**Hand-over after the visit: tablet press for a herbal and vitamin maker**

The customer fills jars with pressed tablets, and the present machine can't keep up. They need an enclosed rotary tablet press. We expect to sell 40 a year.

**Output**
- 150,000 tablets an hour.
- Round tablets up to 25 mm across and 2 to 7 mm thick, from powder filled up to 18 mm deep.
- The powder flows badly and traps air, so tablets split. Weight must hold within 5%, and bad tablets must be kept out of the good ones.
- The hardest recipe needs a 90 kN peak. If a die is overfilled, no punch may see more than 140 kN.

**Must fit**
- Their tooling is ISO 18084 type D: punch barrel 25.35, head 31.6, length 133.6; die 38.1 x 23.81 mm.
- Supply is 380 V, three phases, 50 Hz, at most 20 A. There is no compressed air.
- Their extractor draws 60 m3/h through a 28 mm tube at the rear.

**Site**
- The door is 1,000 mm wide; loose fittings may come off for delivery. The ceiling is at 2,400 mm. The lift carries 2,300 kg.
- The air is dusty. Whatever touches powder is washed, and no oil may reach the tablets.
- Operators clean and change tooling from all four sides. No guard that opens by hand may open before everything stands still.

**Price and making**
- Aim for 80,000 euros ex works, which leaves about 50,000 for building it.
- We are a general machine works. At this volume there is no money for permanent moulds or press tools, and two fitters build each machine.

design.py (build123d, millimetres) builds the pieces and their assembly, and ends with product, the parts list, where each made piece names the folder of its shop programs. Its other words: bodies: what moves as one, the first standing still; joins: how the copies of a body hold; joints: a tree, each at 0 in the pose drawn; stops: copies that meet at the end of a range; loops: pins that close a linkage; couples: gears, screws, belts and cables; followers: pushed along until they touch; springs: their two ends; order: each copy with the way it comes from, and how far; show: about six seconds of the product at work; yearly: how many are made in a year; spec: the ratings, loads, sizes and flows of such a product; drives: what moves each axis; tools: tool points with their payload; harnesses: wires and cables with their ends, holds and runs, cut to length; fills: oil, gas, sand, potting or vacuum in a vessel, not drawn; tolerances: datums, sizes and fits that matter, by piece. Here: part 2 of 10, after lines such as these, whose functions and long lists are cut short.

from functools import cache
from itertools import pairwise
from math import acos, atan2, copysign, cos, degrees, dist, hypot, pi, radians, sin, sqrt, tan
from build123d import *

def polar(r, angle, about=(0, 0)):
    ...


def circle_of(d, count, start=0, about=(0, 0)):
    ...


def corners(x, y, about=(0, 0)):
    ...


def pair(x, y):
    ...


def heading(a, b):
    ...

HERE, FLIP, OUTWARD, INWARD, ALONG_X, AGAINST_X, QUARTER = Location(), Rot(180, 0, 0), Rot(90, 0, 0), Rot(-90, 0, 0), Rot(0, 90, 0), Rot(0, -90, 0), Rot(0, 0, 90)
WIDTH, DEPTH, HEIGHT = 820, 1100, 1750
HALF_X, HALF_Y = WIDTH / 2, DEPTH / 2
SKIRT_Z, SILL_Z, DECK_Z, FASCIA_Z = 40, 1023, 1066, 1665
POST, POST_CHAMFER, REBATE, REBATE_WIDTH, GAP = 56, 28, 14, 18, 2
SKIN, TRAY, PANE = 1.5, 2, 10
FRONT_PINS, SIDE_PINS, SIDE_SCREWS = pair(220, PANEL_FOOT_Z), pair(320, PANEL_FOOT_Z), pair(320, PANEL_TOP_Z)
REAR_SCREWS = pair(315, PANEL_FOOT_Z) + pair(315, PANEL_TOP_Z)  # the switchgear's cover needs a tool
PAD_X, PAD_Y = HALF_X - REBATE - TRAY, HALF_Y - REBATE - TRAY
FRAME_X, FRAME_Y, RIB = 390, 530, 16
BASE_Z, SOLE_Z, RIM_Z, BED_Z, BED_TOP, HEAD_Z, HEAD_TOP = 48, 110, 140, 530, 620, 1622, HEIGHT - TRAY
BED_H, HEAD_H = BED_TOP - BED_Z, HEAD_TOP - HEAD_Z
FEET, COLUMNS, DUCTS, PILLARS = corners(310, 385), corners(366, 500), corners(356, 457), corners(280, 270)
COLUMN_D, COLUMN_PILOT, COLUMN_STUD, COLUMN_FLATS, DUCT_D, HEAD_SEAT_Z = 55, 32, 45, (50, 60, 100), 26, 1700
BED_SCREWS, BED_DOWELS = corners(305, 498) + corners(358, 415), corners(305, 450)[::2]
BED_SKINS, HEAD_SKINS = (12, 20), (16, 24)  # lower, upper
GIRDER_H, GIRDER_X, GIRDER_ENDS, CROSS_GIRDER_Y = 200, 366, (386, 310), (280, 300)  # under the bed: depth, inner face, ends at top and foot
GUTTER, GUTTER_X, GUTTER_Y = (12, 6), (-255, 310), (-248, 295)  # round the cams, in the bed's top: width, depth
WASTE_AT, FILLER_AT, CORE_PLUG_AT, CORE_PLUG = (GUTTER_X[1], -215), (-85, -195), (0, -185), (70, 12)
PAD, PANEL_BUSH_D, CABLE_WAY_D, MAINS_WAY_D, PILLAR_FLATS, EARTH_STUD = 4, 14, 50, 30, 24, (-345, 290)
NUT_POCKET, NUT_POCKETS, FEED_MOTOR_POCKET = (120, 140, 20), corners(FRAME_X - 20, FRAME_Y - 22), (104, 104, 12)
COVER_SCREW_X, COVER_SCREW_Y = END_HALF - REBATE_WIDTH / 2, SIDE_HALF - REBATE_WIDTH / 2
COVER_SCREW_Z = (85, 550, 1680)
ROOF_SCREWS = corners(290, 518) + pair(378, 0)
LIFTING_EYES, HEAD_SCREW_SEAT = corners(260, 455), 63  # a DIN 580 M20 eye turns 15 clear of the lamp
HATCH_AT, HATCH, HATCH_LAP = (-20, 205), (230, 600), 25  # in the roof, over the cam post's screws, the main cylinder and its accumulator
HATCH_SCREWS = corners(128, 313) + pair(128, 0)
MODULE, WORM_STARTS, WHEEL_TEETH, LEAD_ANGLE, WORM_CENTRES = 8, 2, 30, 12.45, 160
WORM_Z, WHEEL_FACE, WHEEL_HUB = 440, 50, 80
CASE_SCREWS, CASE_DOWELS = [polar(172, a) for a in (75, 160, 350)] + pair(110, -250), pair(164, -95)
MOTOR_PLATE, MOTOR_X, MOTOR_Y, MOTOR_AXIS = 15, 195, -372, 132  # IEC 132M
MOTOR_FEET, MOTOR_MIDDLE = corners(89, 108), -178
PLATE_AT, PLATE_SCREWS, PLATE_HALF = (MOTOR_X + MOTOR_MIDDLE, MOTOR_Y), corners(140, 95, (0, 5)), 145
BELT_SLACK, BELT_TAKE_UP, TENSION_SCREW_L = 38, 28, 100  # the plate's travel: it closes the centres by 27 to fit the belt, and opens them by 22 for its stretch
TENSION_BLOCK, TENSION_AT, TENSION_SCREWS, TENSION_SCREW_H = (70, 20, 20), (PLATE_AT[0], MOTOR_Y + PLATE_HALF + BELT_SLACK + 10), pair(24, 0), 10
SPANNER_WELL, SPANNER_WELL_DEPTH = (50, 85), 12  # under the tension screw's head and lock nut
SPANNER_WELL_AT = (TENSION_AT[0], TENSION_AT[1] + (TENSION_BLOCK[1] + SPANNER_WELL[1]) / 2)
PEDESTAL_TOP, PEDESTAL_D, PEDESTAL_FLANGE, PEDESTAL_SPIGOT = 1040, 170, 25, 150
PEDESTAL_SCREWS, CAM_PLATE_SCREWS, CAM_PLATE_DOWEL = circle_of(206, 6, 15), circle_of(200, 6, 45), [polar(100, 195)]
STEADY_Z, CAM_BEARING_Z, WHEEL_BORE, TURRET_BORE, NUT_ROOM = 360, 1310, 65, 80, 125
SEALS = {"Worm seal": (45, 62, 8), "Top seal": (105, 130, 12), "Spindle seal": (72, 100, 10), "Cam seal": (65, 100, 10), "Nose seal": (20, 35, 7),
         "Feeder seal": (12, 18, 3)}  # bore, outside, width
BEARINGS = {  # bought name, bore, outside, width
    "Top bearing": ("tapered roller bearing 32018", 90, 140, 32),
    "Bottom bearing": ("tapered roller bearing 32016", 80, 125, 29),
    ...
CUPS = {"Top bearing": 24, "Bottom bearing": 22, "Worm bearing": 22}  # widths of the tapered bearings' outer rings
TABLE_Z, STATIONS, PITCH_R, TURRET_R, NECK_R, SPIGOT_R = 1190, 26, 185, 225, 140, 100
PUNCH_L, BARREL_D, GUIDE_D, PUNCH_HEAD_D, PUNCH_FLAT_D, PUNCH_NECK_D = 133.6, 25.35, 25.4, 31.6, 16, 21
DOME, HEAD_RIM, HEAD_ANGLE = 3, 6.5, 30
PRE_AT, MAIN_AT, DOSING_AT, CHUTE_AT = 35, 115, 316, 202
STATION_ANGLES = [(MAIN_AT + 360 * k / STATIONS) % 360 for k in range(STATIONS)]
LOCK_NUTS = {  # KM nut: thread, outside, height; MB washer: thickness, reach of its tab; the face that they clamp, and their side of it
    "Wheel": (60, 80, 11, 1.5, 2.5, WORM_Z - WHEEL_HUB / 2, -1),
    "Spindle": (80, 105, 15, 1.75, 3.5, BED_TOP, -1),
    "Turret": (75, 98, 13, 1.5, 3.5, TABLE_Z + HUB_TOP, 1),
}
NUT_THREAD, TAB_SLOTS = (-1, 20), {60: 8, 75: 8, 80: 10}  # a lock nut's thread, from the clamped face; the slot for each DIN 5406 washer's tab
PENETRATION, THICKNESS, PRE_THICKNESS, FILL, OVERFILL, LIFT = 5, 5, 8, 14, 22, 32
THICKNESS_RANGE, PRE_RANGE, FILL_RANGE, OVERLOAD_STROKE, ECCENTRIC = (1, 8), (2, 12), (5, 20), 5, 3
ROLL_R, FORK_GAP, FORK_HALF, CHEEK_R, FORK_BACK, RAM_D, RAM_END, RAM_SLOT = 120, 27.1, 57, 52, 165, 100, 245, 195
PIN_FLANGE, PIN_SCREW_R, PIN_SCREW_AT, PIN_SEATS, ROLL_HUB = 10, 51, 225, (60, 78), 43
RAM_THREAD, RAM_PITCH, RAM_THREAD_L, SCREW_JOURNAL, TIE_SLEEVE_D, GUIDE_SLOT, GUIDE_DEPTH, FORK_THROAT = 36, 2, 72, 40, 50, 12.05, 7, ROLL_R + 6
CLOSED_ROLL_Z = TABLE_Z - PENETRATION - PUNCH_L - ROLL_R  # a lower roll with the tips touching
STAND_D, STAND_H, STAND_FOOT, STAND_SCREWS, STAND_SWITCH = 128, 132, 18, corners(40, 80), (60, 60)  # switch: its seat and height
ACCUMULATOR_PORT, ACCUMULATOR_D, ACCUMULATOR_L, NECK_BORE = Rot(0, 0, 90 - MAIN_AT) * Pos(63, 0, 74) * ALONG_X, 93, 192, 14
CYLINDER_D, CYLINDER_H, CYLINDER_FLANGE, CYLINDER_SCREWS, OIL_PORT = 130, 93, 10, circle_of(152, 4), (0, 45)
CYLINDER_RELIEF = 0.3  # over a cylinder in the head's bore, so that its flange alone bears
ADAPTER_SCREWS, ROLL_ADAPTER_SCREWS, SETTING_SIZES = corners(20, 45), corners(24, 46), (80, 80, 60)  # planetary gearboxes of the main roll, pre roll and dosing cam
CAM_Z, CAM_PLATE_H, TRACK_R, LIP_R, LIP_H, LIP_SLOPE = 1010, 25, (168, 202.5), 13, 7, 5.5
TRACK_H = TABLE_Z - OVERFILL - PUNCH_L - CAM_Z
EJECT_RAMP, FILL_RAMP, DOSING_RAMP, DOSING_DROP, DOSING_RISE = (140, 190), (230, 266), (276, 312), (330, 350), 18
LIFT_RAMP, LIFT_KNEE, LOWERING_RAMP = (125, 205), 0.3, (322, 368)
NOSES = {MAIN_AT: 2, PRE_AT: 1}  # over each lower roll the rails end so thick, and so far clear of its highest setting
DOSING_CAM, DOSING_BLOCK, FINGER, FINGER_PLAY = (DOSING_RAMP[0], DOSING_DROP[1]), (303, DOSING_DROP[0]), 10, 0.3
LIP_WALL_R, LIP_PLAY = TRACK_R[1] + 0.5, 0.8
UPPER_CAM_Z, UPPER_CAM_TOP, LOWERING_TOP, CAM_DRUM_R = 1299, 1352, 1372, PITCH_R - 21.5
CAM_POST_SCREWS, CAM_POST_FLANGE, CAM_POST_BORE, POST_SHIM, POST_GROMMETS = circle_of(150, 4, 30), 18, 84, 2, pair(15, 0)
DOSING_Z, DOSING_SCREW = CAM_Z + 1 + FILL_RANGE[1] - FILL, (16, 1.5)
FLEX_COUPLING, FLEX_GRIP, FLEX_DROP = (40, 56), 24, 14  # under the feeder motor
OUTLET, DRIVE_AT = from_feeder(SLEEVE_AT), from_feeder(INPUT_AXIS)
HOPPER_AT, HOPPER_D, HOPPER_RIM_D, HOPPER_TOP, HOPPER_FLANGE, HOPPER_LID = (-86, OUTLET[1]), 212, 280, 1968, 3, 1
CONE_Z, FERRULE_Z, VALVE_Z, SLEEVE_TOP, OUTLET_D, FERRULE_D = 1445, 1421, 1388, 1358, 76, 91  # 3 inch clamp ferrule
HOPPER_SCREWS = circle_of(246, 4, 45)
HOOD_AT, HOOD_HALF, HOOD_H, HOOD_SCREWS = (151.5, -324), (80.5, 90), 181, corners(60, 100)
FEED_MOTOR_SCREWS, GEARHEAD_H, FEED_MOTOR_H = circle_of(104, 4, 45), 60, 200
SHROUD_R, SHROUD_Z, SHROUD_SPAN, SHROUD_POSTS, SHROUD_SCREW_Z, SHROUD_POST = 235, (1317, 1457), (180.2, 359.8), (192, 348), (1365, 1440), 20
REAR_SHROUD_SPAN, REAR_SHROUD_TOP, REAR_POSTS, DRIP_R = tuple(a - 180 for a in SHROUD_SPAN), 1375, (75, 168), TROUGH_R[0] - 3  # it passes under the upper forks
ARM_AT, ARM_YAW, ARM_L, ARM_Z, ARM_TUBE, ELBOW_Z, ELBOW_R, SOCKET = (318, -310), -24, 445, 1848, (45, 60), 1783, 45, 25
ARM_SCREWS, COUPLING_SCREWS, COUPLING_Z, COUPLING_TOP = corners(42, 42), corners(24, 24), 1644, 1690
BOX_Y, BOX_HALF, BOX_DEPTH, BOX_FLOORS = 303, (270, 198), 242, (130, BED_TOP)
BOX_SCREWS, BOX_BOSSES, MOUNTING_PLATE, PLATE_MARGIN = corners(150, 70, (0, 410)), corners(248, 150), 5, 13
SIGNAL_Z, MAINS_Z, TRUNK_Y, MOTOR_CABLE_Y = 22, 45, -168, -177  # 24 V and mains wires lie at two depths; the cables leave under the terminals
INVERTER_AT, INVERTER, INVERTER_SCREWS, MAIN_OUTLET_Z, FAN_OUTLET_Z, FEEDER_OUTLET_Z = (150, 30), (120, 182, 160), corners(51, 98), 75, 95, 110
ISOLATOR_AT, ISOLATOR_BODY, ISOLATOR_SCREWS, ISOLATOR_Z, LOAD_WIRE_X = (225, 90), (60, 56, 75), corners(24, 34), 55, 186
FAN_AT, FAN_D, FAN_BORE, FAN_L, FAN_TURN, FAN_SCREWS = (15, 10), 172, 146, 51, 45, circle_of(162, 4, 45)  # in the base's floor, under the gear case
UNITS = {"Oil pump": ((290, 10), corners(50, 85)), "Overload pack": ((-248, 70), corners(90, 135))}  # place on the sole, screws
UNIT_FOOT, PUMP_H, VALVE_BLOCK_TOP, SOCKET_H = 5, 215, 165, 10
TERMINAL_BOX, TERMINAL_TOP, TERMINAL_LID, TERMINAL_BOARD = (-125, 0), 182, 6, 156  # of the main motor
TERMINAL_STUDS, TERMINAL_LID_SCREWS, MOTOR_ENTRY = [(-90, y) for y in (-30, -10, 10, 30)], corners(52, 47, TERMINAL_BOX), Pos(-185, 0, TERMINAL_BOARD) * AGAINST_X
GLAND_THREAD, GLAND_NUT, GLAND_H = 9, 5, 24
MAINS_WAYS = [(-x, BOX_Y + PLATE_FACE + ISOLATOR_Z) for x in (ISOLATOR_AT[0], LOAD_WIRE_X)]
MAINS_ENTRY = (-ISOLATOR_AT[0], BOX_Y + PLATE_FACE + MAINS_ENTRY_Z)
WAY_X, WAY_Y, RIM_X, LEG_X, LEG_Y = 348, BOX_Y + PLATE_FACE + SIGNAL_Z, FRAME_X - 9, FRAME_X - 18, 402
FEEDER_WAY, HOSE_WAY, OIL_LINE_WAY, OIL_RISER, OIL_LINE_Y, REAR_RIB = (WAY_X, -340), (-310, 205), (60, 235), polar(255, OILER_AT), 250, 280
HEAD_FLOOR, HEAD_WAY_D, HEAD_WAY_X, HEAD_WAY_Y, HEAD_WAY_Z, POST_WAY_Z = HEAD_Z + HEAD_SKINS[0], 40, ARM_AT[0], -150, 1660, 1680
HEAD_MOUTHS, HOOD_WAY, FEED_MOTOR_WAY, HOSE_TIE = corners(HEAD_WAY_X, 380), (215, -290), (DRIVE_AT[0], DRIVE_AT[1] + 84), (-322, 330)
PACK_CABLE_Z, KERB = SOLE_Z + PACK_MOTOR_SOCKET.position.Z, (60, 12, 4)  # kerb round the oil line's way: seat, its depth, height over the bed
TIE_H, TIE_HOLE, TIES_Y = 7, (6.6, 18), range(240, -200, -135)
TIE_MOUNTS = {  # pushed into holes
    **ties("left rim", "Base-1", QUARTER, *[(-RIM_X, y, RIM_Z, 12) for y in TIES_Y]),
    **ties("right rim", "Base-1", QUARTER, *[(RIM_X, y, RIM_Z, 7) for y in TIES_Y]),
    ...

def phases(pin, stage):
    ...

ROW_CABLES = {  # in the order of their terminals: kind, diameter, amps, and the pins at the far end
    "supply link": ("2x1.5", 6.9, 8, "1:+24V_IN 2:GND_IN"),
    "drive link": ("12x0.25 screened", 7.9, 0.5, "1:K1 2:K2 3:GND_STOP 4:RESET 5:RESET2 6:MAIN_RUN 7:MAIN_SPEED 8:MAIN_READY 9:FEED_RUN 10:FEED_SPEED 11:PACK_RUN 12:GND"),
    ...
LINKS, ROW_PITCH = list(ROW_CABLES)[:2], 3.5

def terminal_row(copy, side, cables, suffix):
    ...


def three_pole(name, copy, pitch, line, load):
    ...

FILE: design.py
TERMINALS = {  # wired into the ducts: copy, top (1) or bottom (-1), x from its middle, height over the plate, pitch, pins
    **three_pole("Q1", "Breaker-1", 18, 1, 2), **three_pole("K1", "Contactor-1", 12, 2, 3), **three_pole("K2", "Contactor-2", 12, 3, 4),
    **three_pole("Q2", "Branch breaker-1", 18, 2, 5), **three_pole("Q3", "Branch breaker-2", 18, 4, 6),
    "main inverter line": ("Main inverter-1", 1, -25, MAINS_Z, 10, phases("L", 4) + " PE:PE/main"),
    "feeder inverter line": ("Feeder inverter-1", 1, 0, MAINS_Z, 7.5, phases("L", 6) + " PE:PE/feeder"),
    "supply line": ("Power supply-1", 1, 0, MAINS_Z, 7.5, phases("L", 5) + " PE:PE/supply"),
    "starter line": ("Pump starter-1", 1, 0, MAINS_Z, 5, phases("L", 6) + " PE:PE/pack"),
    "earths": ("Earth row-1", 1, 0, MAINS_Z, 8, "1:PE/mains 2:PE/main 3:PE/feeder 4:PE/supply 5:PE/pack"),
    "K1 coil": ("Contactor-1", 1, 0, SIGNAL_Z, 9, "A1:K1 A2:GND_STOP 21:RESET 22:RESET1"),
    "K2 coil": ("Contactor-2", 1, 0, SIGNAL_Z, 9, "A1:K2 A2:GND_STOP 21:RESET1 22:RESET2"),
    "main inverter control": ("Main inverter-1", 1, 0, SIGNAL_Z, 3.5, "DI:MAIN_RUN AI:MAIN_SPEED DO:MAIN_READY COM:GND STO1:K1 STO2:K2 SC:GND_STOP"),
    "feeder inverter control": ("Feeder inverter-1", 1, 0, SIGNAL_Z, 3.5, "DI:FEED_RUN AI:FEED_SPEED COM:GND"),
    "starter control": ("Pump starter-1", 1, 0, SIGNAL_Z, 6, "A1:PACK_RUN A2:GND"),
    "supply output": ("Power supply-1", 1, 0, SIGNAL_Z, 7.5, "P:+24V_IN M:GND_IN"),
    **terminal_row("Link row-1", 1, LINKS, " X1"),
    "fuse input": ("Fuse module-1", 1, 0, SIGNAL_Z, 7.5, "P:+24V_IN M:GND_IN"),
    "fuse outputs": ("Fuse module-1", -1, 0, SIGNAL_Z, 4, "P1:+24V M1:GND P2:+24V_STOP M2:GND_STOP P3:+24V_STEP M3:GND_STEP P4:+24V_OUT M4:GND_OUT"),
    "relay supply": ("Safety relay-1", 1, 0, SIGNAL_Z, 4.5, "A1:+24V_STOP A2:GND_STOP 33:+24V_STEP 41:+24V Y1:OPEN 58:UNLOCK"),
    "relay circuits": ("Safety relay-1", -1, 0, SIGNAL_Z, 4.5, "S11:STOP_A0 S12:STOP_A6 S21:STOP_B0 S22:STOP_B6 S34:RESET2 14:K1 24:K2 34:+24V_SAFE 42:STOPPED"),
    "controller supply": ("Controller-1", 1, 50, SIGNAL_Z, 5, "P1:+24V M1:GND P2:+24V_OUT M2:GND_OUT"),
    "controller analogue": ("Controller-1", 1, -25, SIGNAL_Z, 5, "AI1:FORCE1 AI2:FORCE2 AI3:PRESSURE COM:GND/forces AO1:MAIN_SPEED AO2:FEED_SPEED"),
    "controller pulses": ("Controller-1", -1, -50, SIGNAL_Z, 4, "Y1:STEP1 Y2:DIR1 Y3:STEP2 Y4:DIR2 Y5:STEP3 Y6:DIR3"),
    "controller inputs": ("Controller-1", -1, 0, SIGNAL_Z, 4, "I1:TRACK_A I2:TRACK_B I3:INDEX I4:HOME1 I5:HOME2 I6:HOME3 I7:LEVEL I8:OIL_LOW I9:STOPPED I10:MAIN_READY"),
    "controller outputs": ("Controller-1", -1, 50, SIGNAL_Z, 4, "Q1:MAIN_RUN Q2:FEED_RUN Q3:PACK_RUN Q4:RESET Q5:LOADER Q6:OIL_PUMP Q7:PASS Q8:REJECT Q9:LAMP Q10:DUMP Q11:OPEN"),
    **{f"driver {n}": (f"Stepper driver-{n}", 1, 0, SIGNAL_Z, 5, f"P:+24V_SAFE M:GND_STEP STEP:STEP{n} DIR:DIR{n} COM:GND") for n in (1, 2, 3)},
    **terminal_row("Terminal row-1", 1, list(ROW_CABLES), " X2"),
}
OUTLETS = {  # where the cables and earth wires begin, in the same form
    **terminal_row("Terminal row-1", -1, list(ROW_CABLES), " terminals"), **terminal_row("Link row-1", -1, LINKS, ""),
    **{f"setting motor {n} terminals": (f"Stepper driver-{n}", -1, 0, SIGNAL_Z, 3, f"1:A{n}+ 2:A{n}- 3:B{n}+ 4:B{n}- 5:ENC{n}_SUPPLY 6:ENC{n}_RETURN 7:ENC{n}_A 8:ENC{n}_B") for n in (1, 2, 3)},
    "main motor terminals": ("Main inverter-1", -1, 0, MAIN_OUTLET_Z, 10, phases("", 7) + " 4:PE"),
    "feeder motor terminals": ("Feeder inverter-1", -1, 0, FEEDER_OUTLET_Z, 7.5, phases("", 8) + " 4:PE"),
    "pack motor terminals": ("Pump starter-1", -1, 0, SIGNAL_Z, 5, phases("", 9) + " 4:PE"),
    **{f"{name} terminals": ("Power supply-1", -1, x, FAN_OUTLET_Z, 7.5, "1:+24V_IN 2:GND_IN") for name, x in (("gear fan", -15), ("filter fan", 15))},
    "frame earths": ("Earth row-1", -1, 12, MAINS_Z, 8, "1:PE 2:PE"),
    "mains terminals": ("Isolator-1", -1, 0, ISOLATOR_Z, 12, phases("", "") + " 4:PE"),
    "isolator load": ("Isolator-1", 1, 0, ISOLATOR_Z, 12, phases("T", 1) + " PE:PE/mains"),
    "isolator earth": ("Isolator-1", -1, 18, SIGNAL_Z, 12, "1:PE"),
}

# Guard locks behind the middles of the deck's folds: side, height, and the turn that points the socket at its cable
WINDOW_LOCK_Z, PANEL_LOCK_Z = 1048, 1004
GUARDS = [(side, WINDOW_LOCK_Z, 180) for side in ("front", "right", "rear", "left")] + [("front", PANEL_LOCK_Z, 0)]
GUARD_LOCK, GUARD_STUDS, GUARD_MOUTH, GUARD_SOCKET, ACTUATOR_TIP = (60, 24, 34), [(-38, 6), (38, -6)], 14, Pos(30, 6, 21) * ALONG_X, 38

# The four sides: x runs along the face, y inward, z up from the floor
SIDES = {"front": Pos(0, -HALF_Y), "right": Rot(0, 0, 90) * Pos(0, -HALF_X), "rear": Rot(0, 0, 180) * Pos(0, -HALF_Y), "left": Rot(0, 0, 270) * Pos(0, -HALF_X)}
ENDS, FLANKS = [SIDES["front"], SIDES["rear"]], [SIDES["right"], SIDES["left"]]

# Threads: coarse pitch, core hole and clearance hole; pipe threads as (diameter, pitch)
PITCH = {3: 0.5, 4: 0.7, 5: 0.8, 6: 1, 8: 1.25, 10: 1.5, 12: 1.75, 16: 2, 20: 2.5, 30: 3.5}
CORE = {3: 2.5, 4: 3.3, 5: 4.2, 6: 5, 8: 6.8, 10: 8.5, 12: 10.2, 16: 14, 20: 17.5, 30: 26.5}
CLEAR = {3: 3.4, 4: 4.5, 5: 5.5, 6: 6.6, 8: 9, 10: 11, 12: 13.5, 16: 17.5}
COUNTERBORE = {5: 9.5, 6: 11, 8: 15}
G_QUARTER, G_HALF, G_HALF_CORE = (13.16, 1.337), (20.96, 1.814), 19
KEYS = {12: (4, 2.5, 1.8), 14: (5, 3, 2.3), 15: (5, 3, 2.3), 20: (6, 3.5, 2.8), 38: (10, 5, 3.3), 40: (12, 5, 3.3), 65: (18, 7, 4.4), 80: (22, 9, 5.4)}  # DIN 6885: width, depth in shaft, in hub
SLIP, RUN, TIGHT = 0.02, 0.05, 0.02  # play of a located and of a running fit; a dowel's hole is so much under or over
DRAFT = 1.5
ADD, CUT, KEEP = Mode.ADD, Mode.SUBTRACT, Mode.INTERSECT
CENTRE = [(0, 0)]


def journal(d):
    """A bearing's seat on a shaft, m6."""
    return d + (0.01 if d < 18 else 0.02)


def bearing_bore(d):
    """A bearing's seat in a housing: K7 if it is small, else N7."""
    return d - (0.01 if d < 80 else 0.03)


# Features. Each works on the part being built. Across the axis "X" a point is (y, z), across "Y" (x, z), across "Z" (x, y).

def pull(sketch, start, end, axis="Z", mode=ADD, place=HERE):
    """Extrudes a sketch from start to end along an axis."""
    plane = {"X": Plane.YZ.offset(min(start, end)), "Y": Plane.XZ.offset(-max(start, end)), "Z": Plane.XY.offset(min(start, end))}[axis]
    seat = place * plane.location
    extrude(sketch.moved(seat).faces(), amount=abs(end - start), dir=Plane(seat).z_dir, mode=mode)


def discs(d, start, end, at=CENTRE, axis="Z", mode=ADD, place=HERE):
    with BuildSketch(mode=Mode.PRIVATE) as outline:
        with Locations(*at):
            Circle(d / 2)
    pull(outline.sketch, start, end, axis, mode, place)


def holes(d, start, end, at=CENTRE, axis="Z", place=HERE):
    discs(d, start, end, at, axis, CUT, place)


def holes_at(d, depth, places):
    """Holes that each go down the z axis of a place."""
    with Locations(*places):
        Cylinder(d / 2, depth, align=(Align.CENTER, Align.CENTER, Align.MAX), mode=CUT)


def tapped(d, face, depth, at=CENTRE, axis="Z", place=HERE):
    """Blind threads from a face, with the core hole two pitches deeper; depth has the sign of its direction."""
    holes(d, face, face + depth, at, axis, place)
    holes(CORE[d], face, face + depth * (1 + 2 * PITCH[d] / abs(depth)), at, axis, place)


def countersunk(d, place=HERE, depth=15):
    """The hole for a countersunk screw whose face lies at a place."""
    turned([(0, 1), (1.12 * d + 1, 1), (CLEAR[d] / 2, CLEAR[d] / 2 - 1.12 * d), (CLEAR[d] / 2, -depth), (0, -depth)], CUT, place)


def pads(width, length, start, end, at=CENTRE, r=0, axis="Z", mode=ADD, place=HERE):
    with BuildSketch(mode=Mode.PRIVATE) as outline:
        with Locations(*at):
            RectangleRounded(width, length, r) if r else Rectangle(width, length)
    pull(outline.sketch, start, end, axis, mode, place)


def pockets(width, length, start, end, at=CENTRE, r=0, axis="Z", place=HERE):
    pads(width, length, start, end, at, r, axis, CUT, place)


def slots(length, width, start, end, at=CENTRE, turn=0, axis="Z"):
    with BuildSketch(mode=Mode.PRIVATE) as outline:
        with Locations(*at):
            SlotOverall(length, width, rotation=turn)
    pull(outline.sketch, start, end, axis, CUT)


def shape(points):
    """A closed outline; a third number rounds that corner."""
    flat = [p[:2] for p in points]
    clockwise = sum(a[0] * b[1] - a[1] * b[0] for a, b in zip(flat, flat[1:] + flat[:1])) < 0
    with BuildSketch(mode=Mode.PRIVATE) as outline:
        Polygon(*(flat[::-1] if clockwise else flat), align=None)
        for x, y, r in (p for p in points if len(p) == 3):
            fillet(outline.vertices().sort_by_distance((x, y, 0))[0], r)
    return outline.sketch


def prism(points, start, end, axis="Z", mode=ADD, place=HERE):
    pull(shape(points), start, end, axis, mode, place)


def turned(profile, mode=ADD, place=HERE, span=(0, 360)):
    """Revolves an outline of (radius, z) about z."""
    seat = place * Rot(0, 0, span[0]) * Plane.XZ.location
    revolve(shape(profile).moved(seat).faces(), Axis(place.position, Plane(place).z_dir), span[1] - span[0], mode=mode)


def shaft(start, steps, mode=ADD, place=HERE, lead=1):
    """A stepped round from (diameter, z of its end) steps, with a lead-in at both ends; a third number chamfers that step's own edges."""
    metal = 1 if mode == ADD else -1
    radii, profile, z = [step[0] / 2 for step in steps], [], start
    for k, (d, end, *edge) in enumerate(steps):
        low, high = (min(sum(edge), max(metal * (d / 2 - radii[n]), 0)) if 0 <= n < len(steps) else lead for n in (k - 1, k + 1))
        profile += [(d / 2 - metal * low, z), (d / 2, z + low), (d / 2, end - high), (d / 2 - metal * high, end)]
        z = end
    turned([(0, start), *dict.fromkeys((round(r, 6), round(h, 6)) for r, h in profile), (0, z)], mode, place)


def spool(barrel, seat, low, high):
    """A cast barrel between two flanges; the flanges' inner faces are turned down to the radius seat."""
    return [(0, low), (seat, low), (seat, low + 2.5), (barrel, low + 2.5, 5), (barrel, high - 2.5, 5), (seat, high - 2.5), (seat, high), (0, high)]


def ring(inside, outside, start, end, mode=ADD, span=(0, 360)):
    turned([(inside / 2, start), (outside / 2, start), (outside / 2, end), (inside / 2, end)], mode, span=span)


def folded(line, t, start, end, axis="Z", place=HERE):
    """Sheet of thickness t lying left of a line, bent with an inside radius of t."""
    ways = [heading(a, b) for a, b in zip(line, line[1:])]
    near, far = [line[0]], [polar(t, ways[0] + 90, line[0])]
    for point, before, after in zip(line[1:], ways, ways[1:]):
        bend = (after - before + 180) % 360 - 180
        near.append((*point, 2 * t if bend > 0 else t))
        far.append((*polar(t / cos(radians(bend / 2)), before + bend / 2 + 90, point), t if bend > 0 else 2 * t))
    prism(near + [line[-1], polar(t, ways[-1] + 90, line[-1])] + far[::-1], start, end, axis, place=place)


def tray(half_x, half_y, t, drop, span_x=None, span_y=None):
    """A sheet with its outer face on z = 0 and four edges folded down."""
    pads(2 * half_x - 5 * t, 2 * half_y - 5 * t, -t, 0)
    for turn, half, span in ((0, half_x, span_y or half_y - 2.5 * t - 0.25), (90, half_y, span_x or half_x - 2.5 * t - 0.25)):
        for side in (turn, turn + 180):
            folded([(half, -drop), (half, 0), (half - 4 * t, 0)], t, -span, span, "Y", Rot(0, 0, side))


def keyway(bore, start, end):
    width, _, depth = KEYS[bore]
    pockets(bore / 2 + depth, width, start, end, [((bore / 2 + depth) / 2, 0)])


def key_seat(d, length, z):
    width, depth, _ = KEYS[d]
    slots(length, width, d / 2 - depth, d / 2 + 1, [(0, z)], 90, "X")


def hexagon(flats, start, end, mode=ADD, place=HERE):
    prism(circle_of(flats / cos(pi / 6), 6), start, end, mode=mode, place=place)


def spigot(d, bore, place):
    """A socket or hose nipple that stands on a bought unit."""
    discs(d, 0, SOCKET_H, place=place)
    holes(bore, 1, SOCKET_H, place=place)


def radial_holes(d, z, start, end):
    """One level hole at each station."""
    with Locations(*[Rot(0, 0, a) * Pos((start + end) / 2, 0, z) * Rot(0, 90, 0) for a in STATION_ANGLES]):
        Cylinder(d / 2, end - start, mode=CUT)


def gear_outline(module, teeth, backlash):
    """Involute teeth of 20 degrees, with a tooth on +x."""
    pitch_r, pressure = module * teeth / 2, radians(20)
    base, floor, root, tip = pitch_r * cos(pressure), pitch_r - 1.25 * module, pitch_r - 1.1 * module, pitch_r + module
    radii = [max(base, root) + (tip - max(base, root)) * (k / 5) ** 1.5 for k in range(6)]
    half = [degrees(pi / 2 / teeth - backlash / 2 / pitch_r + tan(pressure) - pressure - tan(acos(base / r)) + acos(base / r)) for r in radii]
    edges = []
    for a in (360 * k / teeth for k in range(teeth)):
        rise, fall = ([Vector(polar(r, a + side * h)) for r, h in zip(radii, half)] for side in (-1, 1))
        edges += [Edge.make_spline(rise), Edge.make_three_point_arc(rise[-1], polar(tip, a), fall[-1]), Edge.make_spline(fall[::-1])]
        edges.append(Edge.make_three_point_arc(*(polar(r, a + b) for r, b in ((root, half[0]), (floor, 180 / teeth), (root, 360 / teeth - half[0])))))
        if base > root:
            edges += [Edge.make_line(polar(root, a + side * half[0]), polar(base, a + side * half[0])) for side in (-1, 1)]
    return Face(Wire.combine(edges)[0])


def cam_sweep(section, height, span, mode=CUT):
    """Carries a (radius, z) section round the turret axis, raised by height(angle)."""
    count = round((span[1] - span[0]) / 2)
    angles = [span[0] + (span[1] - span[0]) * k / count for k in range(count + 1)]
    add(Solid.make_loft([Wire.make_polygon([(*polar(r, a), z + height(a)) for r, z in section]) for a in angles]), mode=mode)


def pipe(points, bend, outside, inside):
    with BuildLine(mode=Mode.PRIVATE) as path:
        FilletPolyline(*points, radius=bend)
    with BuildSketch(Plane(points[0], z_dir=Vector(points[1]) - Vector(points[0])), mode=Mode.PRIVATE) as section:
        Circle(outside / 2)
        if inside:
            Circle(inside / 2, mode=CUT)
    sweep(section.sketch.faces(), path.wire())


# Cam laws

def ramp(angle, span):
    """A harmonic rise from 0 to 1 over a span of turret angles."""
    return (1 - cos(pi * min(max((angle - span[0]) / (span[1] - span[0]), 0), 1))) / 2


def track_height(angle):
    """The fixed lower track over the cam plate."""
    return TRACK_H + OVERFILL * (ramp(angle, EJECT_RAMP) - ramp(angle, FILL_RAMP))


def dosing_height(angle):
    """The rise is a parabola: at 110 rpm it slows a punch by 12 m/s2, which the punch's weight and drag do with half to spare."""
    to_go = max(DOSING_RAMP[1] - angle, 0) / (DOSING_RAMP[1] - DOSING_RAMP[0])
    return TABLE_Z - FILL - PUNCH_L - DOSING_Z - DOSING_RISE * (to_go**2 + ramp(angle, DOSING_DROP))


def under_head(r):
    """From a punch's end to the cone under its head, at radius r."""
    return HEAD_RIM + (PUNCH_HEAD_D / 2 - r) * tan(radians(HEAD_ANGLE))


def lift_share(angle):
    """Two parabolas. The long second one slows a punch by 7.4 m/s2 at 110 rpm, so that its weight alone keeps it on the lip."""
    u = min(max((angle - LIFT_RAMP[0]) / (LIFT_RAMP[1] - LIFT_RAMP[0]), 0), 1)
    return u**2 / LIFT_KNEE if u < LIFT_KNEE else 1 - (1 - u) ** 2 / (1 - LIFT_KNEE)


def lip_height(angle):
    """The edge of the lip that carries the upper punches, over the upper cam's underside. Under the rolls it lies LIP_PLAY clear of the deepest punch."""
    angle, low = (angle - 90) % 360 + 90, PENETRATION + LIP_PLAY
    tip = -low + (LIFT + low) * (lift_share(angle) - ramp(angle, LOWERING_RAMP))
    return TABLE_Z + tip + PUNCH_L - under_head(LIP_R) - UPPER_CAM_Z


DOME_R = (((PUNCH_HEAD_D - PUNCH_FLAT_D) / 2) ** 2 + DOME**2) / (2 * DOME)
LOWER_ROLLS = [(MAIN_AT, THICKNESS, THICKNESS_RANGE), (PRE_AT, PRE_THICKNESS, PRE_RANGE)]


def nose(at, least):
    """How far from a lower roll's centre the rails end: near enough that a loose punch keeps its tip in the die at the roll's lowest setting."""
    return round(sqrt((ROLL_R + NOSES[at]) ** 2 - (CAM_Z + TRACK_H - NOSES[at] - CLOSED_ROLL_Z + least) ** 2))


def support(point):
    """The height of the rail, cam or roll under a point of a lower punch's head."""
    r, angle = hypot(*point), heading((0, 0), point) % 360
    for at, setting, limits in LOWER_ROLLS:
        along = r * sin(radians(angle - at))
        if abs(angle - at) < 45 and abs(along) < nose(at, limits[0]):
            return CLOSED_ROLL_Z - setting + sqrt(ROLL_R**2 - along**2)
    start, end = DOSING_CAM if abs(r - PITCH_R) <= FINGER / 2 else DOSING_BLOCK
    return DOSING_Z + dosing_height(angle) if start <= angle <= end else CAM_Z + track_height(angle)


def head_points(angle, inner):
    radii = [inner + (PUNCH_HEAD_D / 2 - inner) * k / 30 for k in range(31)]
    return [(r, polar(r, angle + a, polar(PITCH_R, angle))) for r in radii for a in range(0, 360, 2)]


@cache
def lower_punch_z(angle):
    """The end of a lower punch's head as it stands on its track."""
    flat = PUNCH_FLAT_D / 2
    return max(support(p) - DOME_R + sqrt(DOME_R**2 - (r - flat) ** 2) for r, p in head_points(angle, flat))


@cache
def upper_punch_z(angle):
    """The end of an upper punch's head as it hangs on the lip."""
    edge, slope = PITCH_R - LIP_R, tan(radians(HEAD_ANGLE))
    return UPPER_CAM_Z + max(lip_height(heading((0, 0), p)) + (edge - hypot(*p)) * slope + under_head(r) for r, p in head_points(angle, LIP_R) if hypot(*p) <= edge)


# Standard parts

@cache
def make_screw(standard, d, length):
    cap = {3: 5.5, 4: 7, 5: 8.5, 6: 10, 8: 13, 10: 16, 12: 18, 16: 24}[d]
    key = {3: 2, 4: 2.5, 5: 3, 6: 4, 8: 5, 10: 6, 12: 8, 16: 12}[d]
    with BuildPart() as screw:
        turned([(0, -length), (d / 2 - 0.6, -length), (d / 2, 0.6 - length), (d / 2, 0), (0, 0)])
        if standard == "ISO4762":
            turned([(0, 0), (cap / 2, 0), (cap / 2, 0.9 * d), (0.45 * cap, d), (0, d)])
            hexagon({3: 2.5, 4: 3, 5: 4, 6: 5}.get(d, d - 2), 0.45 * d, d, CUT)
        elif standard == "ISO7380":
            head = {4: 7.6, 5: 9.5, 6: 10.5, 8: 14}[d]
            turned([(0, 0), (head / 2, 0), (head / 2, 0.08 * d), (0.42 * head, 0.36 * d, d / 2), (0.23 * head, 0.55 * d), (0, 0.55 * d)])
            hexagon(key, 0.22 * d, d, CUT)
        elif standard == "ISO10642":
            turned([(0, -0.62 * d), (d / 2, -0.62 * d), (1.12 * d, 0), (0, 0)])
            hexagon(key, -0.44 * d, 0, CUT)
        elif standard == "ISO4017":
            hexagon(cap, 0, {6: 4, 8: 5.3, 10: 6.4, 12: 7.5}[d])
        else:
            hexagon(d / 2, -d / 2, 0, CUT)
    return screw.part


@cache
def make_nut(d, flats, height):
    with BuildPart() as nut:
        hexagon(flats, 0, height)
        holes(d, 0, height)
    return nut.part


@cache
def make_ring(inside, outside, height, edge=0):
    """Washers, seals, bushes, spacers and sleeves; edge: their chamfers."""
    with BuildPart() as plain:
        ring(inside, outside, 0, height)
        if edge:
            chamfer(plain.edges().filter_by(GeomType.CIRCLE), edge)
    return plain.part


def raceway(bearing, z):
    """The radius at which a bearing's outer ring begins; a tapered bearing's cone has its back face on z = 0."""
    _, bore, outside, width = BEARINGS[bearing]
    return outside / 2 - 3 - (z - width + CUPS[bearing]) * tan(radians(15)) if bearing in CUPS else bore / 2 + 0.16 * (outside - bore) + 0.05


@cache
def make_inner(bearing):
    """The inner ring; of a tapered bearing, the cone with its rollers."""
    _, bore, _, width = BEARINGS[bearing]
    r, edge = bore / 2, 0.3 if bore < 20 else 1
    with BuildPart() as inner:
        if bearing in CUPS:
            rollers = [(raceway(bearing, z) - 0.05, z) for z in (4, width - 3)]
            turned([(0, 0), (r + 8, 0), *rollers, (r + 4, width - 2), (0, width - 2)])
            shaft(0, [(bore, width - 2)], CUT, lead=edge)
        else:
            discs(2 * raceway(bearing, 0) - 0.1, 0, width)
            shaft(0, [(bore, width)], CUT, lead=edge)
    return inner.part


@cache
def make_outer(bearing):
    _, bore, outside, width = BEARINGS[bearing]
    with BuildPart() as outer:
        if bearing == "Roll bearing":  # narrower than its inner ring, with two grooves for snap rings
            shaft(0.5, [(outside, width - 0.5)], lead=0.6)
            for z in ((width - ROLL_HUB) / 2 - 2.6, (width + ROLL_HUB) / 2):
                ring(outside - 2.9, outside, z, z + 2.6, CUT)
        else:
            shaft(width - CUPS.get(bearing, width), [(outside, width)], lead=0.3 if bore < 20 else 1)
        turned([(0, 0), (raceway(bearing, 0), 0), (raceway(bearing, width), width), (0, width)], CUT)
    return outer.part


def make_seal(name):
    return make_ring(*SEALS[name], 0.5)


@cache
def make_circlip(inside, outside, thick):
    with BuildPart() as clip:
        ring(inside, outside, 0, thick, span=(8, 352))
    return clip.part


def make_lock_nut(name):
    d, outside, height, *_ = LOCK_NUTS[name]
    with BuildPart() as nut:
        turned([(d / 2, 0), (outside / 2 - 5, 0), (outside / 2, 3), (outside / 2, height), (d / 2, height)])
        with PolarLocations(outside / 2, 4):
            Box(7, 8, 2 * height, mode=CUT)
    return nut.part


def make_tab_washer(name):
    """One tab lies in the spindle's slot, another is bent into a slot of the nut."""
    d, outside, _, thick, tab, *_ = LOCK_NUTS[name]
    with BuildPart() as washer:
        ring(d + 0.2, outside - 6, 0, thick)
        pads(tab + 2, TAB_SLOTS[d] - 0.3, 0, thick, [(d / 2 + 1 - tab / 2, 0)])
        pads(thick, 7, 0, thick + 7, [(outside / 2 - 3.45 + thick / 2, 0)])
    return washer.part


@cache
def make_grease_nipple():
    with BuildPart() as nipple:
        shaft(-5.5, [(8, 0), (5, 6), (6.5, 9.5)], lead=0.8)
        hexagon(9, 0, 3)
    return nipple.part


@cache
def make_home_switch():
    """Its sensing face is z = 0."""
    with BuildPart() as switch:
        shaft(0, [(8, 35), (6.5, 45)], lead=0.3)
    return switch.part


@cache
def make_oil_fitting():
    with BuildPart() as fitting:
        shaft(-5, [(6, 0), (9, 18)], lead=0.5)
        hexagon(10, 0, 6)
        holes(2.5, -5, 18)
        holes(4, 4, 18)  # push-in 4
    return fitting.part


@cache
def make_key(width, height, length):
    """A round-ended key along z, with its underside on x = 0."""
    with BuildPart() as key:
        with BuildSketch(Plane.YZ):
            SlotOverall(length, width, rotation=90)
        extrude(amount=height)
    return key.part


@cache
def make_dowel(d, length):
    with BuildPart() as dowel:
        shaft(0, [(d, length)], lead=d / 10)
    return dowel.part


@cache
def make_o_ring(bore, cord):
    with BuildPart() as seal:
        Torus((bore + cord) / 2, cord / 2)
    return seal.part


# Frame

def corner_pads(z, half):
    """Pads for the corner covers."""
    pads(14, 10, z - half, z + half, corners(COVER_SCREW_X, PAD_Y - 5))
    pads(10, 14, z - half, z + half, corners(PAD_X - 5, COVER_SCREW_Y))


def corner_threads(z):
    for side in (-1, 1):
        tapped(5, side * PAD_Y, -side * 10, pair(COVER_SCREW_X, z), "Y")
        tapped(5, side * PAD_X, -side * 10, pair(COVER_SCREW_Y, z), "X")


def cored(xs, ys, start, end, bosses):
    """Rooms between ribs on the lines xs and ys; bosses (diameter, places) stay solid."""
    with BuildSketch(mode=Mode.PRIVATE) as rooms:
        for x0, x1 in zip(xs, xs[1:]):
            for y0, y1 in zip(ys, ys[1:]):
                with Locations(((x0 + x1) / 2, (y0 + y1) / 2)):
                    RectangleRounded(x1 - x0 - RIB, y1 - y0 - RIB, 15)
        for d, places in bosses:
            with Locations(*places):
                Circle(d / 2, mode=CUT)
    pull(Sketch([room for room in rooms.faces() if room.area > 5000]), start, end, mode=CUT)


def around(at, pattern):
    return [(at[0] + x, at[1] + y) for x, y in pattern]


def mount_holes(host, origin, depth=TIE_HOLE[1]):
    """Holes for the tie mounts on a piece whose origin has the given place."""
    holes_at(TIE_HOLE[0], depth, [origin.inverse() * place for on, place, _ in TIE_MOUNTS.values() if on == host])


def at_rolls(points):
    """A pattern at the main and at the pre-compression station; its x is radial."""
    return [polar(hypot(PITCH_R + x, y), a + heading((0, 0), (PITCH_R + x, y))) for a in (MAIN_AT, PRE_AT) for x, y in points]


WALL_X, WALL_Y = FRAME_X - RIB / 2, FRAME_Y - RIB / 2
SOLE_H, BASE_H, BOX_BOSS_H = SOLE_Z - BASE_Z, BED_Z - BASE_Z, BOX_FLOORS[0] - BASE_Z
UNIT_SCREWS = [p for at, pattern in UNITS.values() for p in around(at, pattern)]
SIDE_SEATS, REAR_SEATS, FRONT_SEATS = ([(u, z - BASE_Z) for u, z in places[:2]] for places in (SIDE_PINS, REAR_SCREWS, FRONT_PINS))


@cache
def make_foot():
    with BuildPart() as foot:
        turned([(0, 0), (55, 0), (55, 18, 6), (20, 30), (10, 30), (10, 95), (0, 95)])
        hexagon(10, 85, 95, CUT)
    return foot.part


@cache
def base_casting():
    rim, floor = RIM_Z - BASE_Z, SOLE_H - PAD
    with BuildPart() as base:
        pads(2 * FRAME_X, 2 * FRAME_Y, 0, BASE_H, r=12)
        pockets(2 * FRAME_X - 36, 2 * FRAME_Y - 36, floor, BASE_H, r=20)
        fillet(base.edges().filter_by_position(Axis.Z, floor - 1, floor + 1), 6)
        pads(105, 135, BASE_H - 30, BASE_H, corners(FRAME_X - 57.5, FRAME_Y - 72.5), r=15)
        pockets(560, 600, -FRAME_Y, FRAME_Y, [(0, rim + 300)], 8, "Y")  # the openings leave four angle legs
        pockets(780, 600, -FRAME_X, FRAME_X, [(0, rim + 300)], 30, "X")
        pockets(380, 60, floor, rim, [(PLATE_AT[0], -FRAME_Y)])
        cored((-WALL_X, -125, 155, WALL_X), (-WALL_Y, -200, 100, 360, WALL_Y), -20, SOLE_H - 20,
              [(80, FEET + around(SPANNER_WELL_AT, [(0, -20), (0, 20)])), (2 * MAINS_WAY_D, [MAINS_ENTRY]),
               (40, around(PLATE_AT, PLATE_SCREWS) + around(TENSION_AT, TENSION_SCREWS + CENTRE) + UNIT_SCREWS + [EARTH_STUD])])
        pads(50, 2 * PLATE_HALF - 16, floor, SOLE_H, around(PLATE_AT, pair(PLATE_SCREWS[0][0], 0)), r=8)
        pads(TENSION_BLOCK[0] + 10, TENSION_BLOCK[1] + 10, floor, SOLE_H, [TENSION_AT], r=8)
        pockets(*SPANNER_WELL, floor - SPANNER_WELL_DEPTH, SOLE_H, [SPANNER_WELL_AT], 5)
        discs(30, floor, SOLE_H, UNIT_SCREWS + [EARTH_STUD])
        discs(36, floor, BOX_BOSS_H, BOX_SCREWS)
        holes(MAINS_WAY_D, 0, SOLE_H, [MAINS_ENTRY])
        pockets(2 * BOX_HALF[0] + 10, 60, BOX_BOSS_H - PAD, rim, [(0, FRAME_Y)])  # the power box reaches over the rim
        discs(FAN_D + 6, floor, SOLE_H, [FAN_AT])
        holes(FAN_BORE, 0, SOLE_H, [FAN_AT])
        corner_pads(COVER_SCREW_Z[0] - BASE_Z, 20)
        discs(24, FRAME_Y, HALF_Y - REBATE, REAR_SEATS, "Y")
    return base.part


def make_base():
    with BuildPart() as base:
        add(base_casting())
        corner_threads(COVER_SCREW_Z[0] - BASE_Z)
        for side in (-1, 1):
            holes(PANEL_BUSH_D, side * (FRAME_X - 20), side * FRAME_X, SIDE_SEATS, "X")
        holes(PANEL_BUSH_D, 20 - FRAME_Y, -FRAME_Y, FRONT_SEATS, "Y")
        holes(6, FRAME_Y - 20, HALF_Y, REAR_SEATS, "Y")
        holes(20, 0, SOLE_H, FEET)
        holes(16, BASE_H - 30, BASE_H, BED_SCREWS)
        holes(12 + TIGHT, BASE_H - 30, BASE_H, BED_DOWELS)
        tapped(12, SOLE_H, -24, around(PLATE_AT, PLATE_SCREWS))
        tapped(8, SOLE_H, -22, UNIT_SCREWS + around(TENSION_AT, TENSION_SCREWS) + [EARTH_STUD])
        tapped(8, BOX_BOSS_H, -18, BOX_SCREWS)
        tapped(4, SOLE_H, -10, FAN_SCREWS, place=Pos(*FAN_AT) * Rot(0, 0, FAN_TURN))
        mount_holes("Base-1", Pos(0, 0, BASE_Z))
    return base.part


@cache
def bed_casting():
    """A cored plate on three girders; at the main roll it sags 0.18 under the tooling's 100 kN, and 0.27 under the rated 150."""
    xs, ys = (-WALL_X, -150, 150, WALL_X), (-WALL_Y, -246, 20, REAR_RIB, WALL_Y)
    core_holes = pair(230, -350) + pair(275, -110) + pair(*HOSE_WAY) + [(200, 420), (0, -390), (0, 410)]
    top_end, foot_end = GIRDER_ENDS
    with BuildPart() as bed:
        pads(2 * FRAME_X, 2 * FRAME_Y, 0, BED_H, r=12)
        bosses = [(250, CENTRE), (210, at_rolls(CENTRE)), (190, corners(366, 480)), (50, [WASTE_AT, FILLER_AT]), (40, PILLARS + BOX_SCREWS + CASE_SCREWS + CASE_DOWELS)]
        cored(xs, ys, BED_SKINS[0], BED_H - BED_SKINS[1], bosses)
        for side in (-1, 1):
            prism([(-top_end, 0), (-foot_end, -GIRDER_H, 30), (foot_end, -GIRDER_H, 30), (top_end, 0)], side * GIRDER_X, side * FRAME_X, "X")
        pads(2 * GIRDER_X, GIRDER_H, *CROSS_GIRDER_Y, [(0, -GIRDER_H / 2)], axis="Y")
        pockets(130, 90, -FRAME_X, FRAME_X, [(15, -75)], 40, "X")  # hand holes
        holes(100, GIRDER_X, FRAME_X, [(-WORM_CENTRES, WORM_Z - BED_Z)], "X")  # the worm's way in
        pockets(44, 36, *CROSS_GIRDER_Y, pair(WAY_X - 6, -18), 8, "Y")  # cable ways
        holes(36, *CROSS_GIRDER_Y, [(4 - WAY_X, PACK_CABLE_Z - BED_Z)], "Y")
        holes(70, 0, 30, core_holes)
        holes(70, BED_H - 30, BED_H, [HOSE_WAY])
        holes(CORE_PLUG[0] - 10, BED_H - 30, BED_H, [CORE_PLUG_AT])
        holes(CABLE_WAY_D, 0, BED_H, pair(WAY_X, WAY_Y) + [FEEDER_WAY, OIL_LINE_WAY])
        slots(dist(*MAINS_WAYS) + 40, 40, 0, BED_H, [(-(ISOLATOR_AT[0] + LOAD_WIRE_X) / 2, MAINS_WAYS[0][1])])
        holes(SEALS["Spindle seal"][1] - 10, 0, BED_H)
        corner_pads(COVER_SCREW_Z[1] - BED_Z, 16)
    return bed.part


def gutter_edge(side):
    """The outer (1) or inner (-1) edge of the gutter that leads spent oil to the waste bottle."""
    half = side * GUTTER[0] / 2
    return [(GUTTER_X[i > 0] + i * half, GUTTER_Y[j > 0] + j * half, 15 + half) for i, j in corners(1, 1)]

def make_bed():
    with BuildPart() as bed:
        add(bed_casting())
        corner_threads(COVER_SCREW_Z[1] - BED_Z)
        holes(SEALS["Spindle seal"][1], 0, SEALS["Spindle seal"][2])
        holes(NUT_ROOM, BED_H - 30, BED_H)
        holes(PEDESTAL_SPIGOT, BED_H - 6, BED_H)
        holes(SCREW_JOURNAL, 0, BED_H, at_rolls(CENTRE))
        holes(CLEAR[16], 0, BED_H, BED_SCREWS)
        holes(26, 50, BED_H, BED_SCREWS)
        holes(12 - TIGHT, 0, BED_H, BED_DOWELS)
        tapped(30, BED_H, -52, COLUMNS)
        tapped(12, BED_H, -26, PEDESTAL_SCREWS + at_rolls(STAND_SCREWS) + PILLARS)
        tapped(8, BED_H, -18, BOX_SCREWS)
        tapped(12, 0, 26, CASE_SCREWS)
        holes(10 + TIGHT, 0, 24, CASE_DOWELS)
        tapped(8, 0, 18, at_rolls(ROLL_ADAPTER_SCREWS))
        for (d, depth, *_), at in ((CORE_PLUG, CORE_PLUG_AT), (KERB, OIL_LINE_WAY)):
            holes(d, BED_H - depth, BED_H, [at])
        pull(shape(gutter_edge(1)) - shape(gutter_edge(-1)), BED_H - GUTTER[1], BED_H, mode=CUT)
        for at, start in ((WASTE_AT, 0), (FILLER_AT, BED_H - 18)):  # G1/2 ports
            holes(G_HALF[0], start, start + 18, [at])
            holes(G_HALF_CORE, 0, BED_H, [at])
        mount_holes("Bed-1", Pos(0, 0, BED_Z), BED_SKINS[1] + 2)
    return bed.part


def make_core_plug():
    d, depth = CORE_PLUG
    with BuildPart() as plug:
        shaft(-depth, [(d + 0.06, 0)])
        holes(d - 4, 2 - depth, 0)
    return plug.part


def make_oil_kerb():
    d, depth, height = KERB
    with BuildPart() as kerb:
        shaft(-depth, [(d + 0.6, 0), (d + 4, height)], lead=0.6)
        shaft(-depth, [(CABLE_WAY_D + 2, height)], CUT)
    return kerb.part


def make_waste_bottle():
    """It hangs by its neck; the shoulder is z = 0."""
    with BuildPart() as bottle:
        turned([(7.5, -12), (G_HALF[0] / 2, -12), (G_HALF[0] / 2, 0), (15, 0), (15, 10), (32, 10, 8), (32, 180, 8), (0, 180),
                (0, 178), (30, 178, 6), (30, 12, 6), (7.5, 12)])
    return bottle.part


@cache
def make_column():
    top, seat = HEAD_Z - BED_TOP, HEAD_SEAT_Z - BED_TOP
    across, *along = COLUMN_FLATS
    with BuildPart() as column:
        shaft(-COLUMN_STUD, [(30, -7, 2), (25, 0), (COLUMN_D, top, 1), (COLUMN_PILOT - RUN, seat - 8, 0.9), (25, seat - 1), (30, seat + 36, 2)], lead=2.5)
        pockets(10, 60, *along, pair(across / 2 + 5, 0))  # spanner flats
    return column.part


def cone_centre(z):
    return HOPPER_AT[0] + (OUTLET[0] - HOPPER_AT[0]) * (HEIGHT - z) / (HEIGHT - CONE_Z), HOPPER_AT[1]


def roof_fixings():
    """Thread and places of all that is screwed down through the roof."""
    return [(6, ROOF_SCREWS + around(HOPPER_AT, HOPPER_SCREWS) + around(HOOD_AT, HOOD_SCREWS) + around(HATCH_AT, HATCH_SCREWS)), (8, around(ARM_AT, ARM_SCREWS))]


SHROUD_POST_AT = [polar(SHROUD_R - SKIN - SHROUD_POST / 2 - 0.2, a) for a in SHROUD_POSTS + REAR_POSTS]


@cache
def head_casting():
    xs, ys, seat = (-WALL_X, -150, 150, WALL_X), (-WALL_Y, -230, 20, REAR_RIB, WALL_Y), HEAD_SEAT_Z - HEAD_Z
    port, floor, level = at_rolls([OIL_PORT])[0], HEAD_FLOOR - HEAD_Z, HEAD_WAY_Z - HEAD_Z
    neck = (Rot(0, 0, MAIN_AT) * Pos(PITCH_R, 0) * ACCUMULATOR_PORT).position
    with BuildPart() as head:
        pads(2 * FRAME_X, 2 * FRAME_Y, 0, HEAD_H, r=12)
        bosses = [(200, CENTRE), (200, at_rolls(CENTRE)), (210, corners(366, 485)), (290, [HOPPER_AT]), (170, [DRIVE_AT]),
                  (200, [cone_centre(HEAD_Z)]), (50, LIFTING_EYES), (80, [(-235, -485), (38, 172)]), (40, SHROUD_POST_AT), (30, [p for _, places in roof_fixings() for p in places])]
        cored(xs, ys, floor, HEAD_H - HEAD_SKINS[1], bosses)
        holes(130, HEAD_H - 30, HEAD_H, pair(280, -110) + [(-280, 150)])  # core holes
        holes(90, HEAD_H - 30, HEAD_H, pair(225, 365))
        pockets(ACCUMULATOR_D + 12, 210, HEAD_H - 30, HEAD_H, [(neck.X, 395)], 15)  # the accumulator's way in
        holes(38, neck.Y - 20, REAR_RIB + RIB, [(neck.X, neck.Z)], "Y")
        holes(CABLE_WAY_D, HEAD_H - 30, HEAD_H, [ARM_AT, HOOD_WAY, HOSE_TIE, (-290, -300), (0, HEAD_WAY_Y), (HEAD_WAY_X, 190), (20, 245), (40, -266), (95, -480), (195, -480)])
        holes(HEAD_WAY_D, ARM_AT[1], HOSE_TIE[1], pair(HEAD_WAY_X, level), "Y")  # cable ways through the ribs
        holes(HEAD_WAY_D, -HEAD_WAY_X, HEAD_WAY_X, [(HEAD_WAY_Y, level)], "X")
        holes(HEAD_WAY_D, HEAD_WAY_Y, 0, [(0, POST_WAY_Z - HEAD_Z)], "Y")
        holes(HEAD_WAY_D, floor, HEAD_H, [FEED_MOTOR_WAY])
        for start, mouth in [*zip(DUCTS, HEAD_MOUTHS), (FEED_MOTOR_WAY, HOOD_WAY)]:  # channels from the upright ways into the rooms
            pockets(110, 30, floor, floor + 48, [(40, 0)], 12, place=Pos(*start) * Rot(0, 0, heading(start, mouth)))
        holes(CAM_POST_BORE, 0, HEAD_H)
        holes(HOPPER_D + 16, 0, HEAD_H, [HOPPER_AT])
        holes(170, 0, HEAD_H - 24, [cone_centre(HEAD_Z)])
        holes(CYLINDER_D - 10, 0, CYLINDER_H - PAD, at_rolls(CENTRE))
        holes(72, 0, HEAD_H, at_rolls(CENTRE))
        slots(150, 32, CYLINDER_H - PAD, HEAD_H, [(port[0] - 59, port[1])])  # way of the overload hose
        for (width, length, r), places in ((NUT_POCKET, NUT_POCKETS), (FEED_MOTOR_POCKET, [DRIVE_AT])):
            pockets(width, length, seat, HEAD_H, places, r)
        corner_pads(COVER_SCREW_Z[2] - HEAD_Z, 12)
    return head.part


def make_head():
    seat = HEAD_SEAT_Z - HEAD_Z
    with BuildPart() as head:
        add(head_casting())
        corner_threads(COVER_SCREW_Z[2] - HEAD_Z)
        holes(COLUMN_PILOT, 0, seat, COLUMNS)
        holes(DUCT_D, 0, seat, DUCTS)
        holes(FLEX_COUPLING[0] + 5, 0, seat, [DRIVE_AT])
        tapped(6, seat, -16, around(DRIVE_AT, FEED_MOTOR_SCREWS))
        holes(CYLINDER_D, 0, CYLINDER_H + CYLINDER_RELIEF, at_rolls(CENTRE))
        tapped(8, 0, 18, at_rolls(CYLINDER_SCREWS))
        holes(CLEAR[12], 0, HEAD_H, CAM_POST_SCREWS + SHROUD_POST_AT)
        holes(20, HEAD_SCREW_SEAT, HEAD_H, CAM_POST_SCREWS + SHROUD_POST_AT)
        tapped(6, 0, 18, ROOF_SCREWS)
        tapped(20, HEAD_H, -32, LIFTING_EYES)
        for d, places in roof_fixings():
            tapped(d, HEAD_H, -16, places)
        mount_holes("Head-1", Pos(0, 0, HEAD_Z))
    return head.part


@cache
def make_deck_pillar():
    top = DECK_Z - TRAY - BED_TOP
    with BuildPart() as pillar:
        shaft(-20, [(12, -4, 1), (9.5, 2)])
        hexagon(PILLAR_FLATS, 0, top)
        tapped(8, top, -22)
    return pillar.part


# Main drive

def make_motor_plate():
    with BuildPart() as plate:
        pads(330, 2 * PLATE_HALF, 0, MOTOR_PLATE, r=10)
        holes(10, 0, MOTOR_PLATE, MOTOR_FEET)
        slots(BELT_SLACK + BELT_TAKE_UP + 12, CLEAR[12], 0, MOTOR_PLATE, around((0, (BELT_TAKE_UP - BELT_SLACK) / 2), PLATE_SCREWS), 90)
    return plate.part


def make_tension_block():
    width, depth, height = TENSION_BLOCK
    with BuildPart() as block:
        pads(width, depth, 0, height)
        holes(CLEAR[8], 0, height, TENSION_SCREWS)
        holes(10, -depth, depth, [(0, TENSION_SCREW_H)], "Y")
    return block.part


def make_main_motor():
    """IEC 132M on feet: the shaft's shoulder is the origin, the shaft points along +x."""
    along = Rot(0, 90, 0)
    with BuildPart() as motor:
        turned([(0, -430), (132, -430, 30), (132, -320), (114, -320), (114, -50), (124, -50), (124, -20, 12), (45, -6), (45, 0), (0, 0)], place=along)
        with Locations(*[Rot(a, 0, 0) * Pos(-185, 0, 121) for a in range(-120, 121, 12) if abs(a) > 25]):
            Box(270, 4, 20)  # cooling fins
        pads(120, 110, 100, TERMINAL_TOP, [TERMINAL_BOX], 10)
        pockets(106, 100, TERMINAL_BOARD - 14, TERMINAL_TOP, [TERMINAL_BOX], 25)
        pads(24, 80, TERMINAL_BOARD - 14, TERMINAL_BOARD, [(TERMINAL_STUDS[0][0], 0)], 3)
        discs(5, TERMINAL_BOARD, TERMINAL_BOARD + 10, TERMINAL_STUDS)
        holes(20, -GLAND_THREAD, 0, place=MOTOR_ENTRY)
        holes(5, TERMINAL_TOP - 12, TERMINAL_TOP, TERMINAL_LID_SCREWS)
        pads(224, 56, -MOTOR_AXIS, 16 - MOTOR_AXIS, [(MOTOR_MIDDLE, -102), (MOTOR_MIDDLE, 102)], 6)
        pads(224, 14, 16 - MOTOR_AXIS, -70, [(MOTOR_MIDDLE, -81), (MOTOR_MIDDLE, 81)])
        holes(12, -MOTOR_AXIS, 16 - MOTOR_AXIS, MOTOR_FEET, place=Pos(MOTOR_MIDDLE, 0))
        holes(40.1, -60, 0, axis="X")
    return motor.part
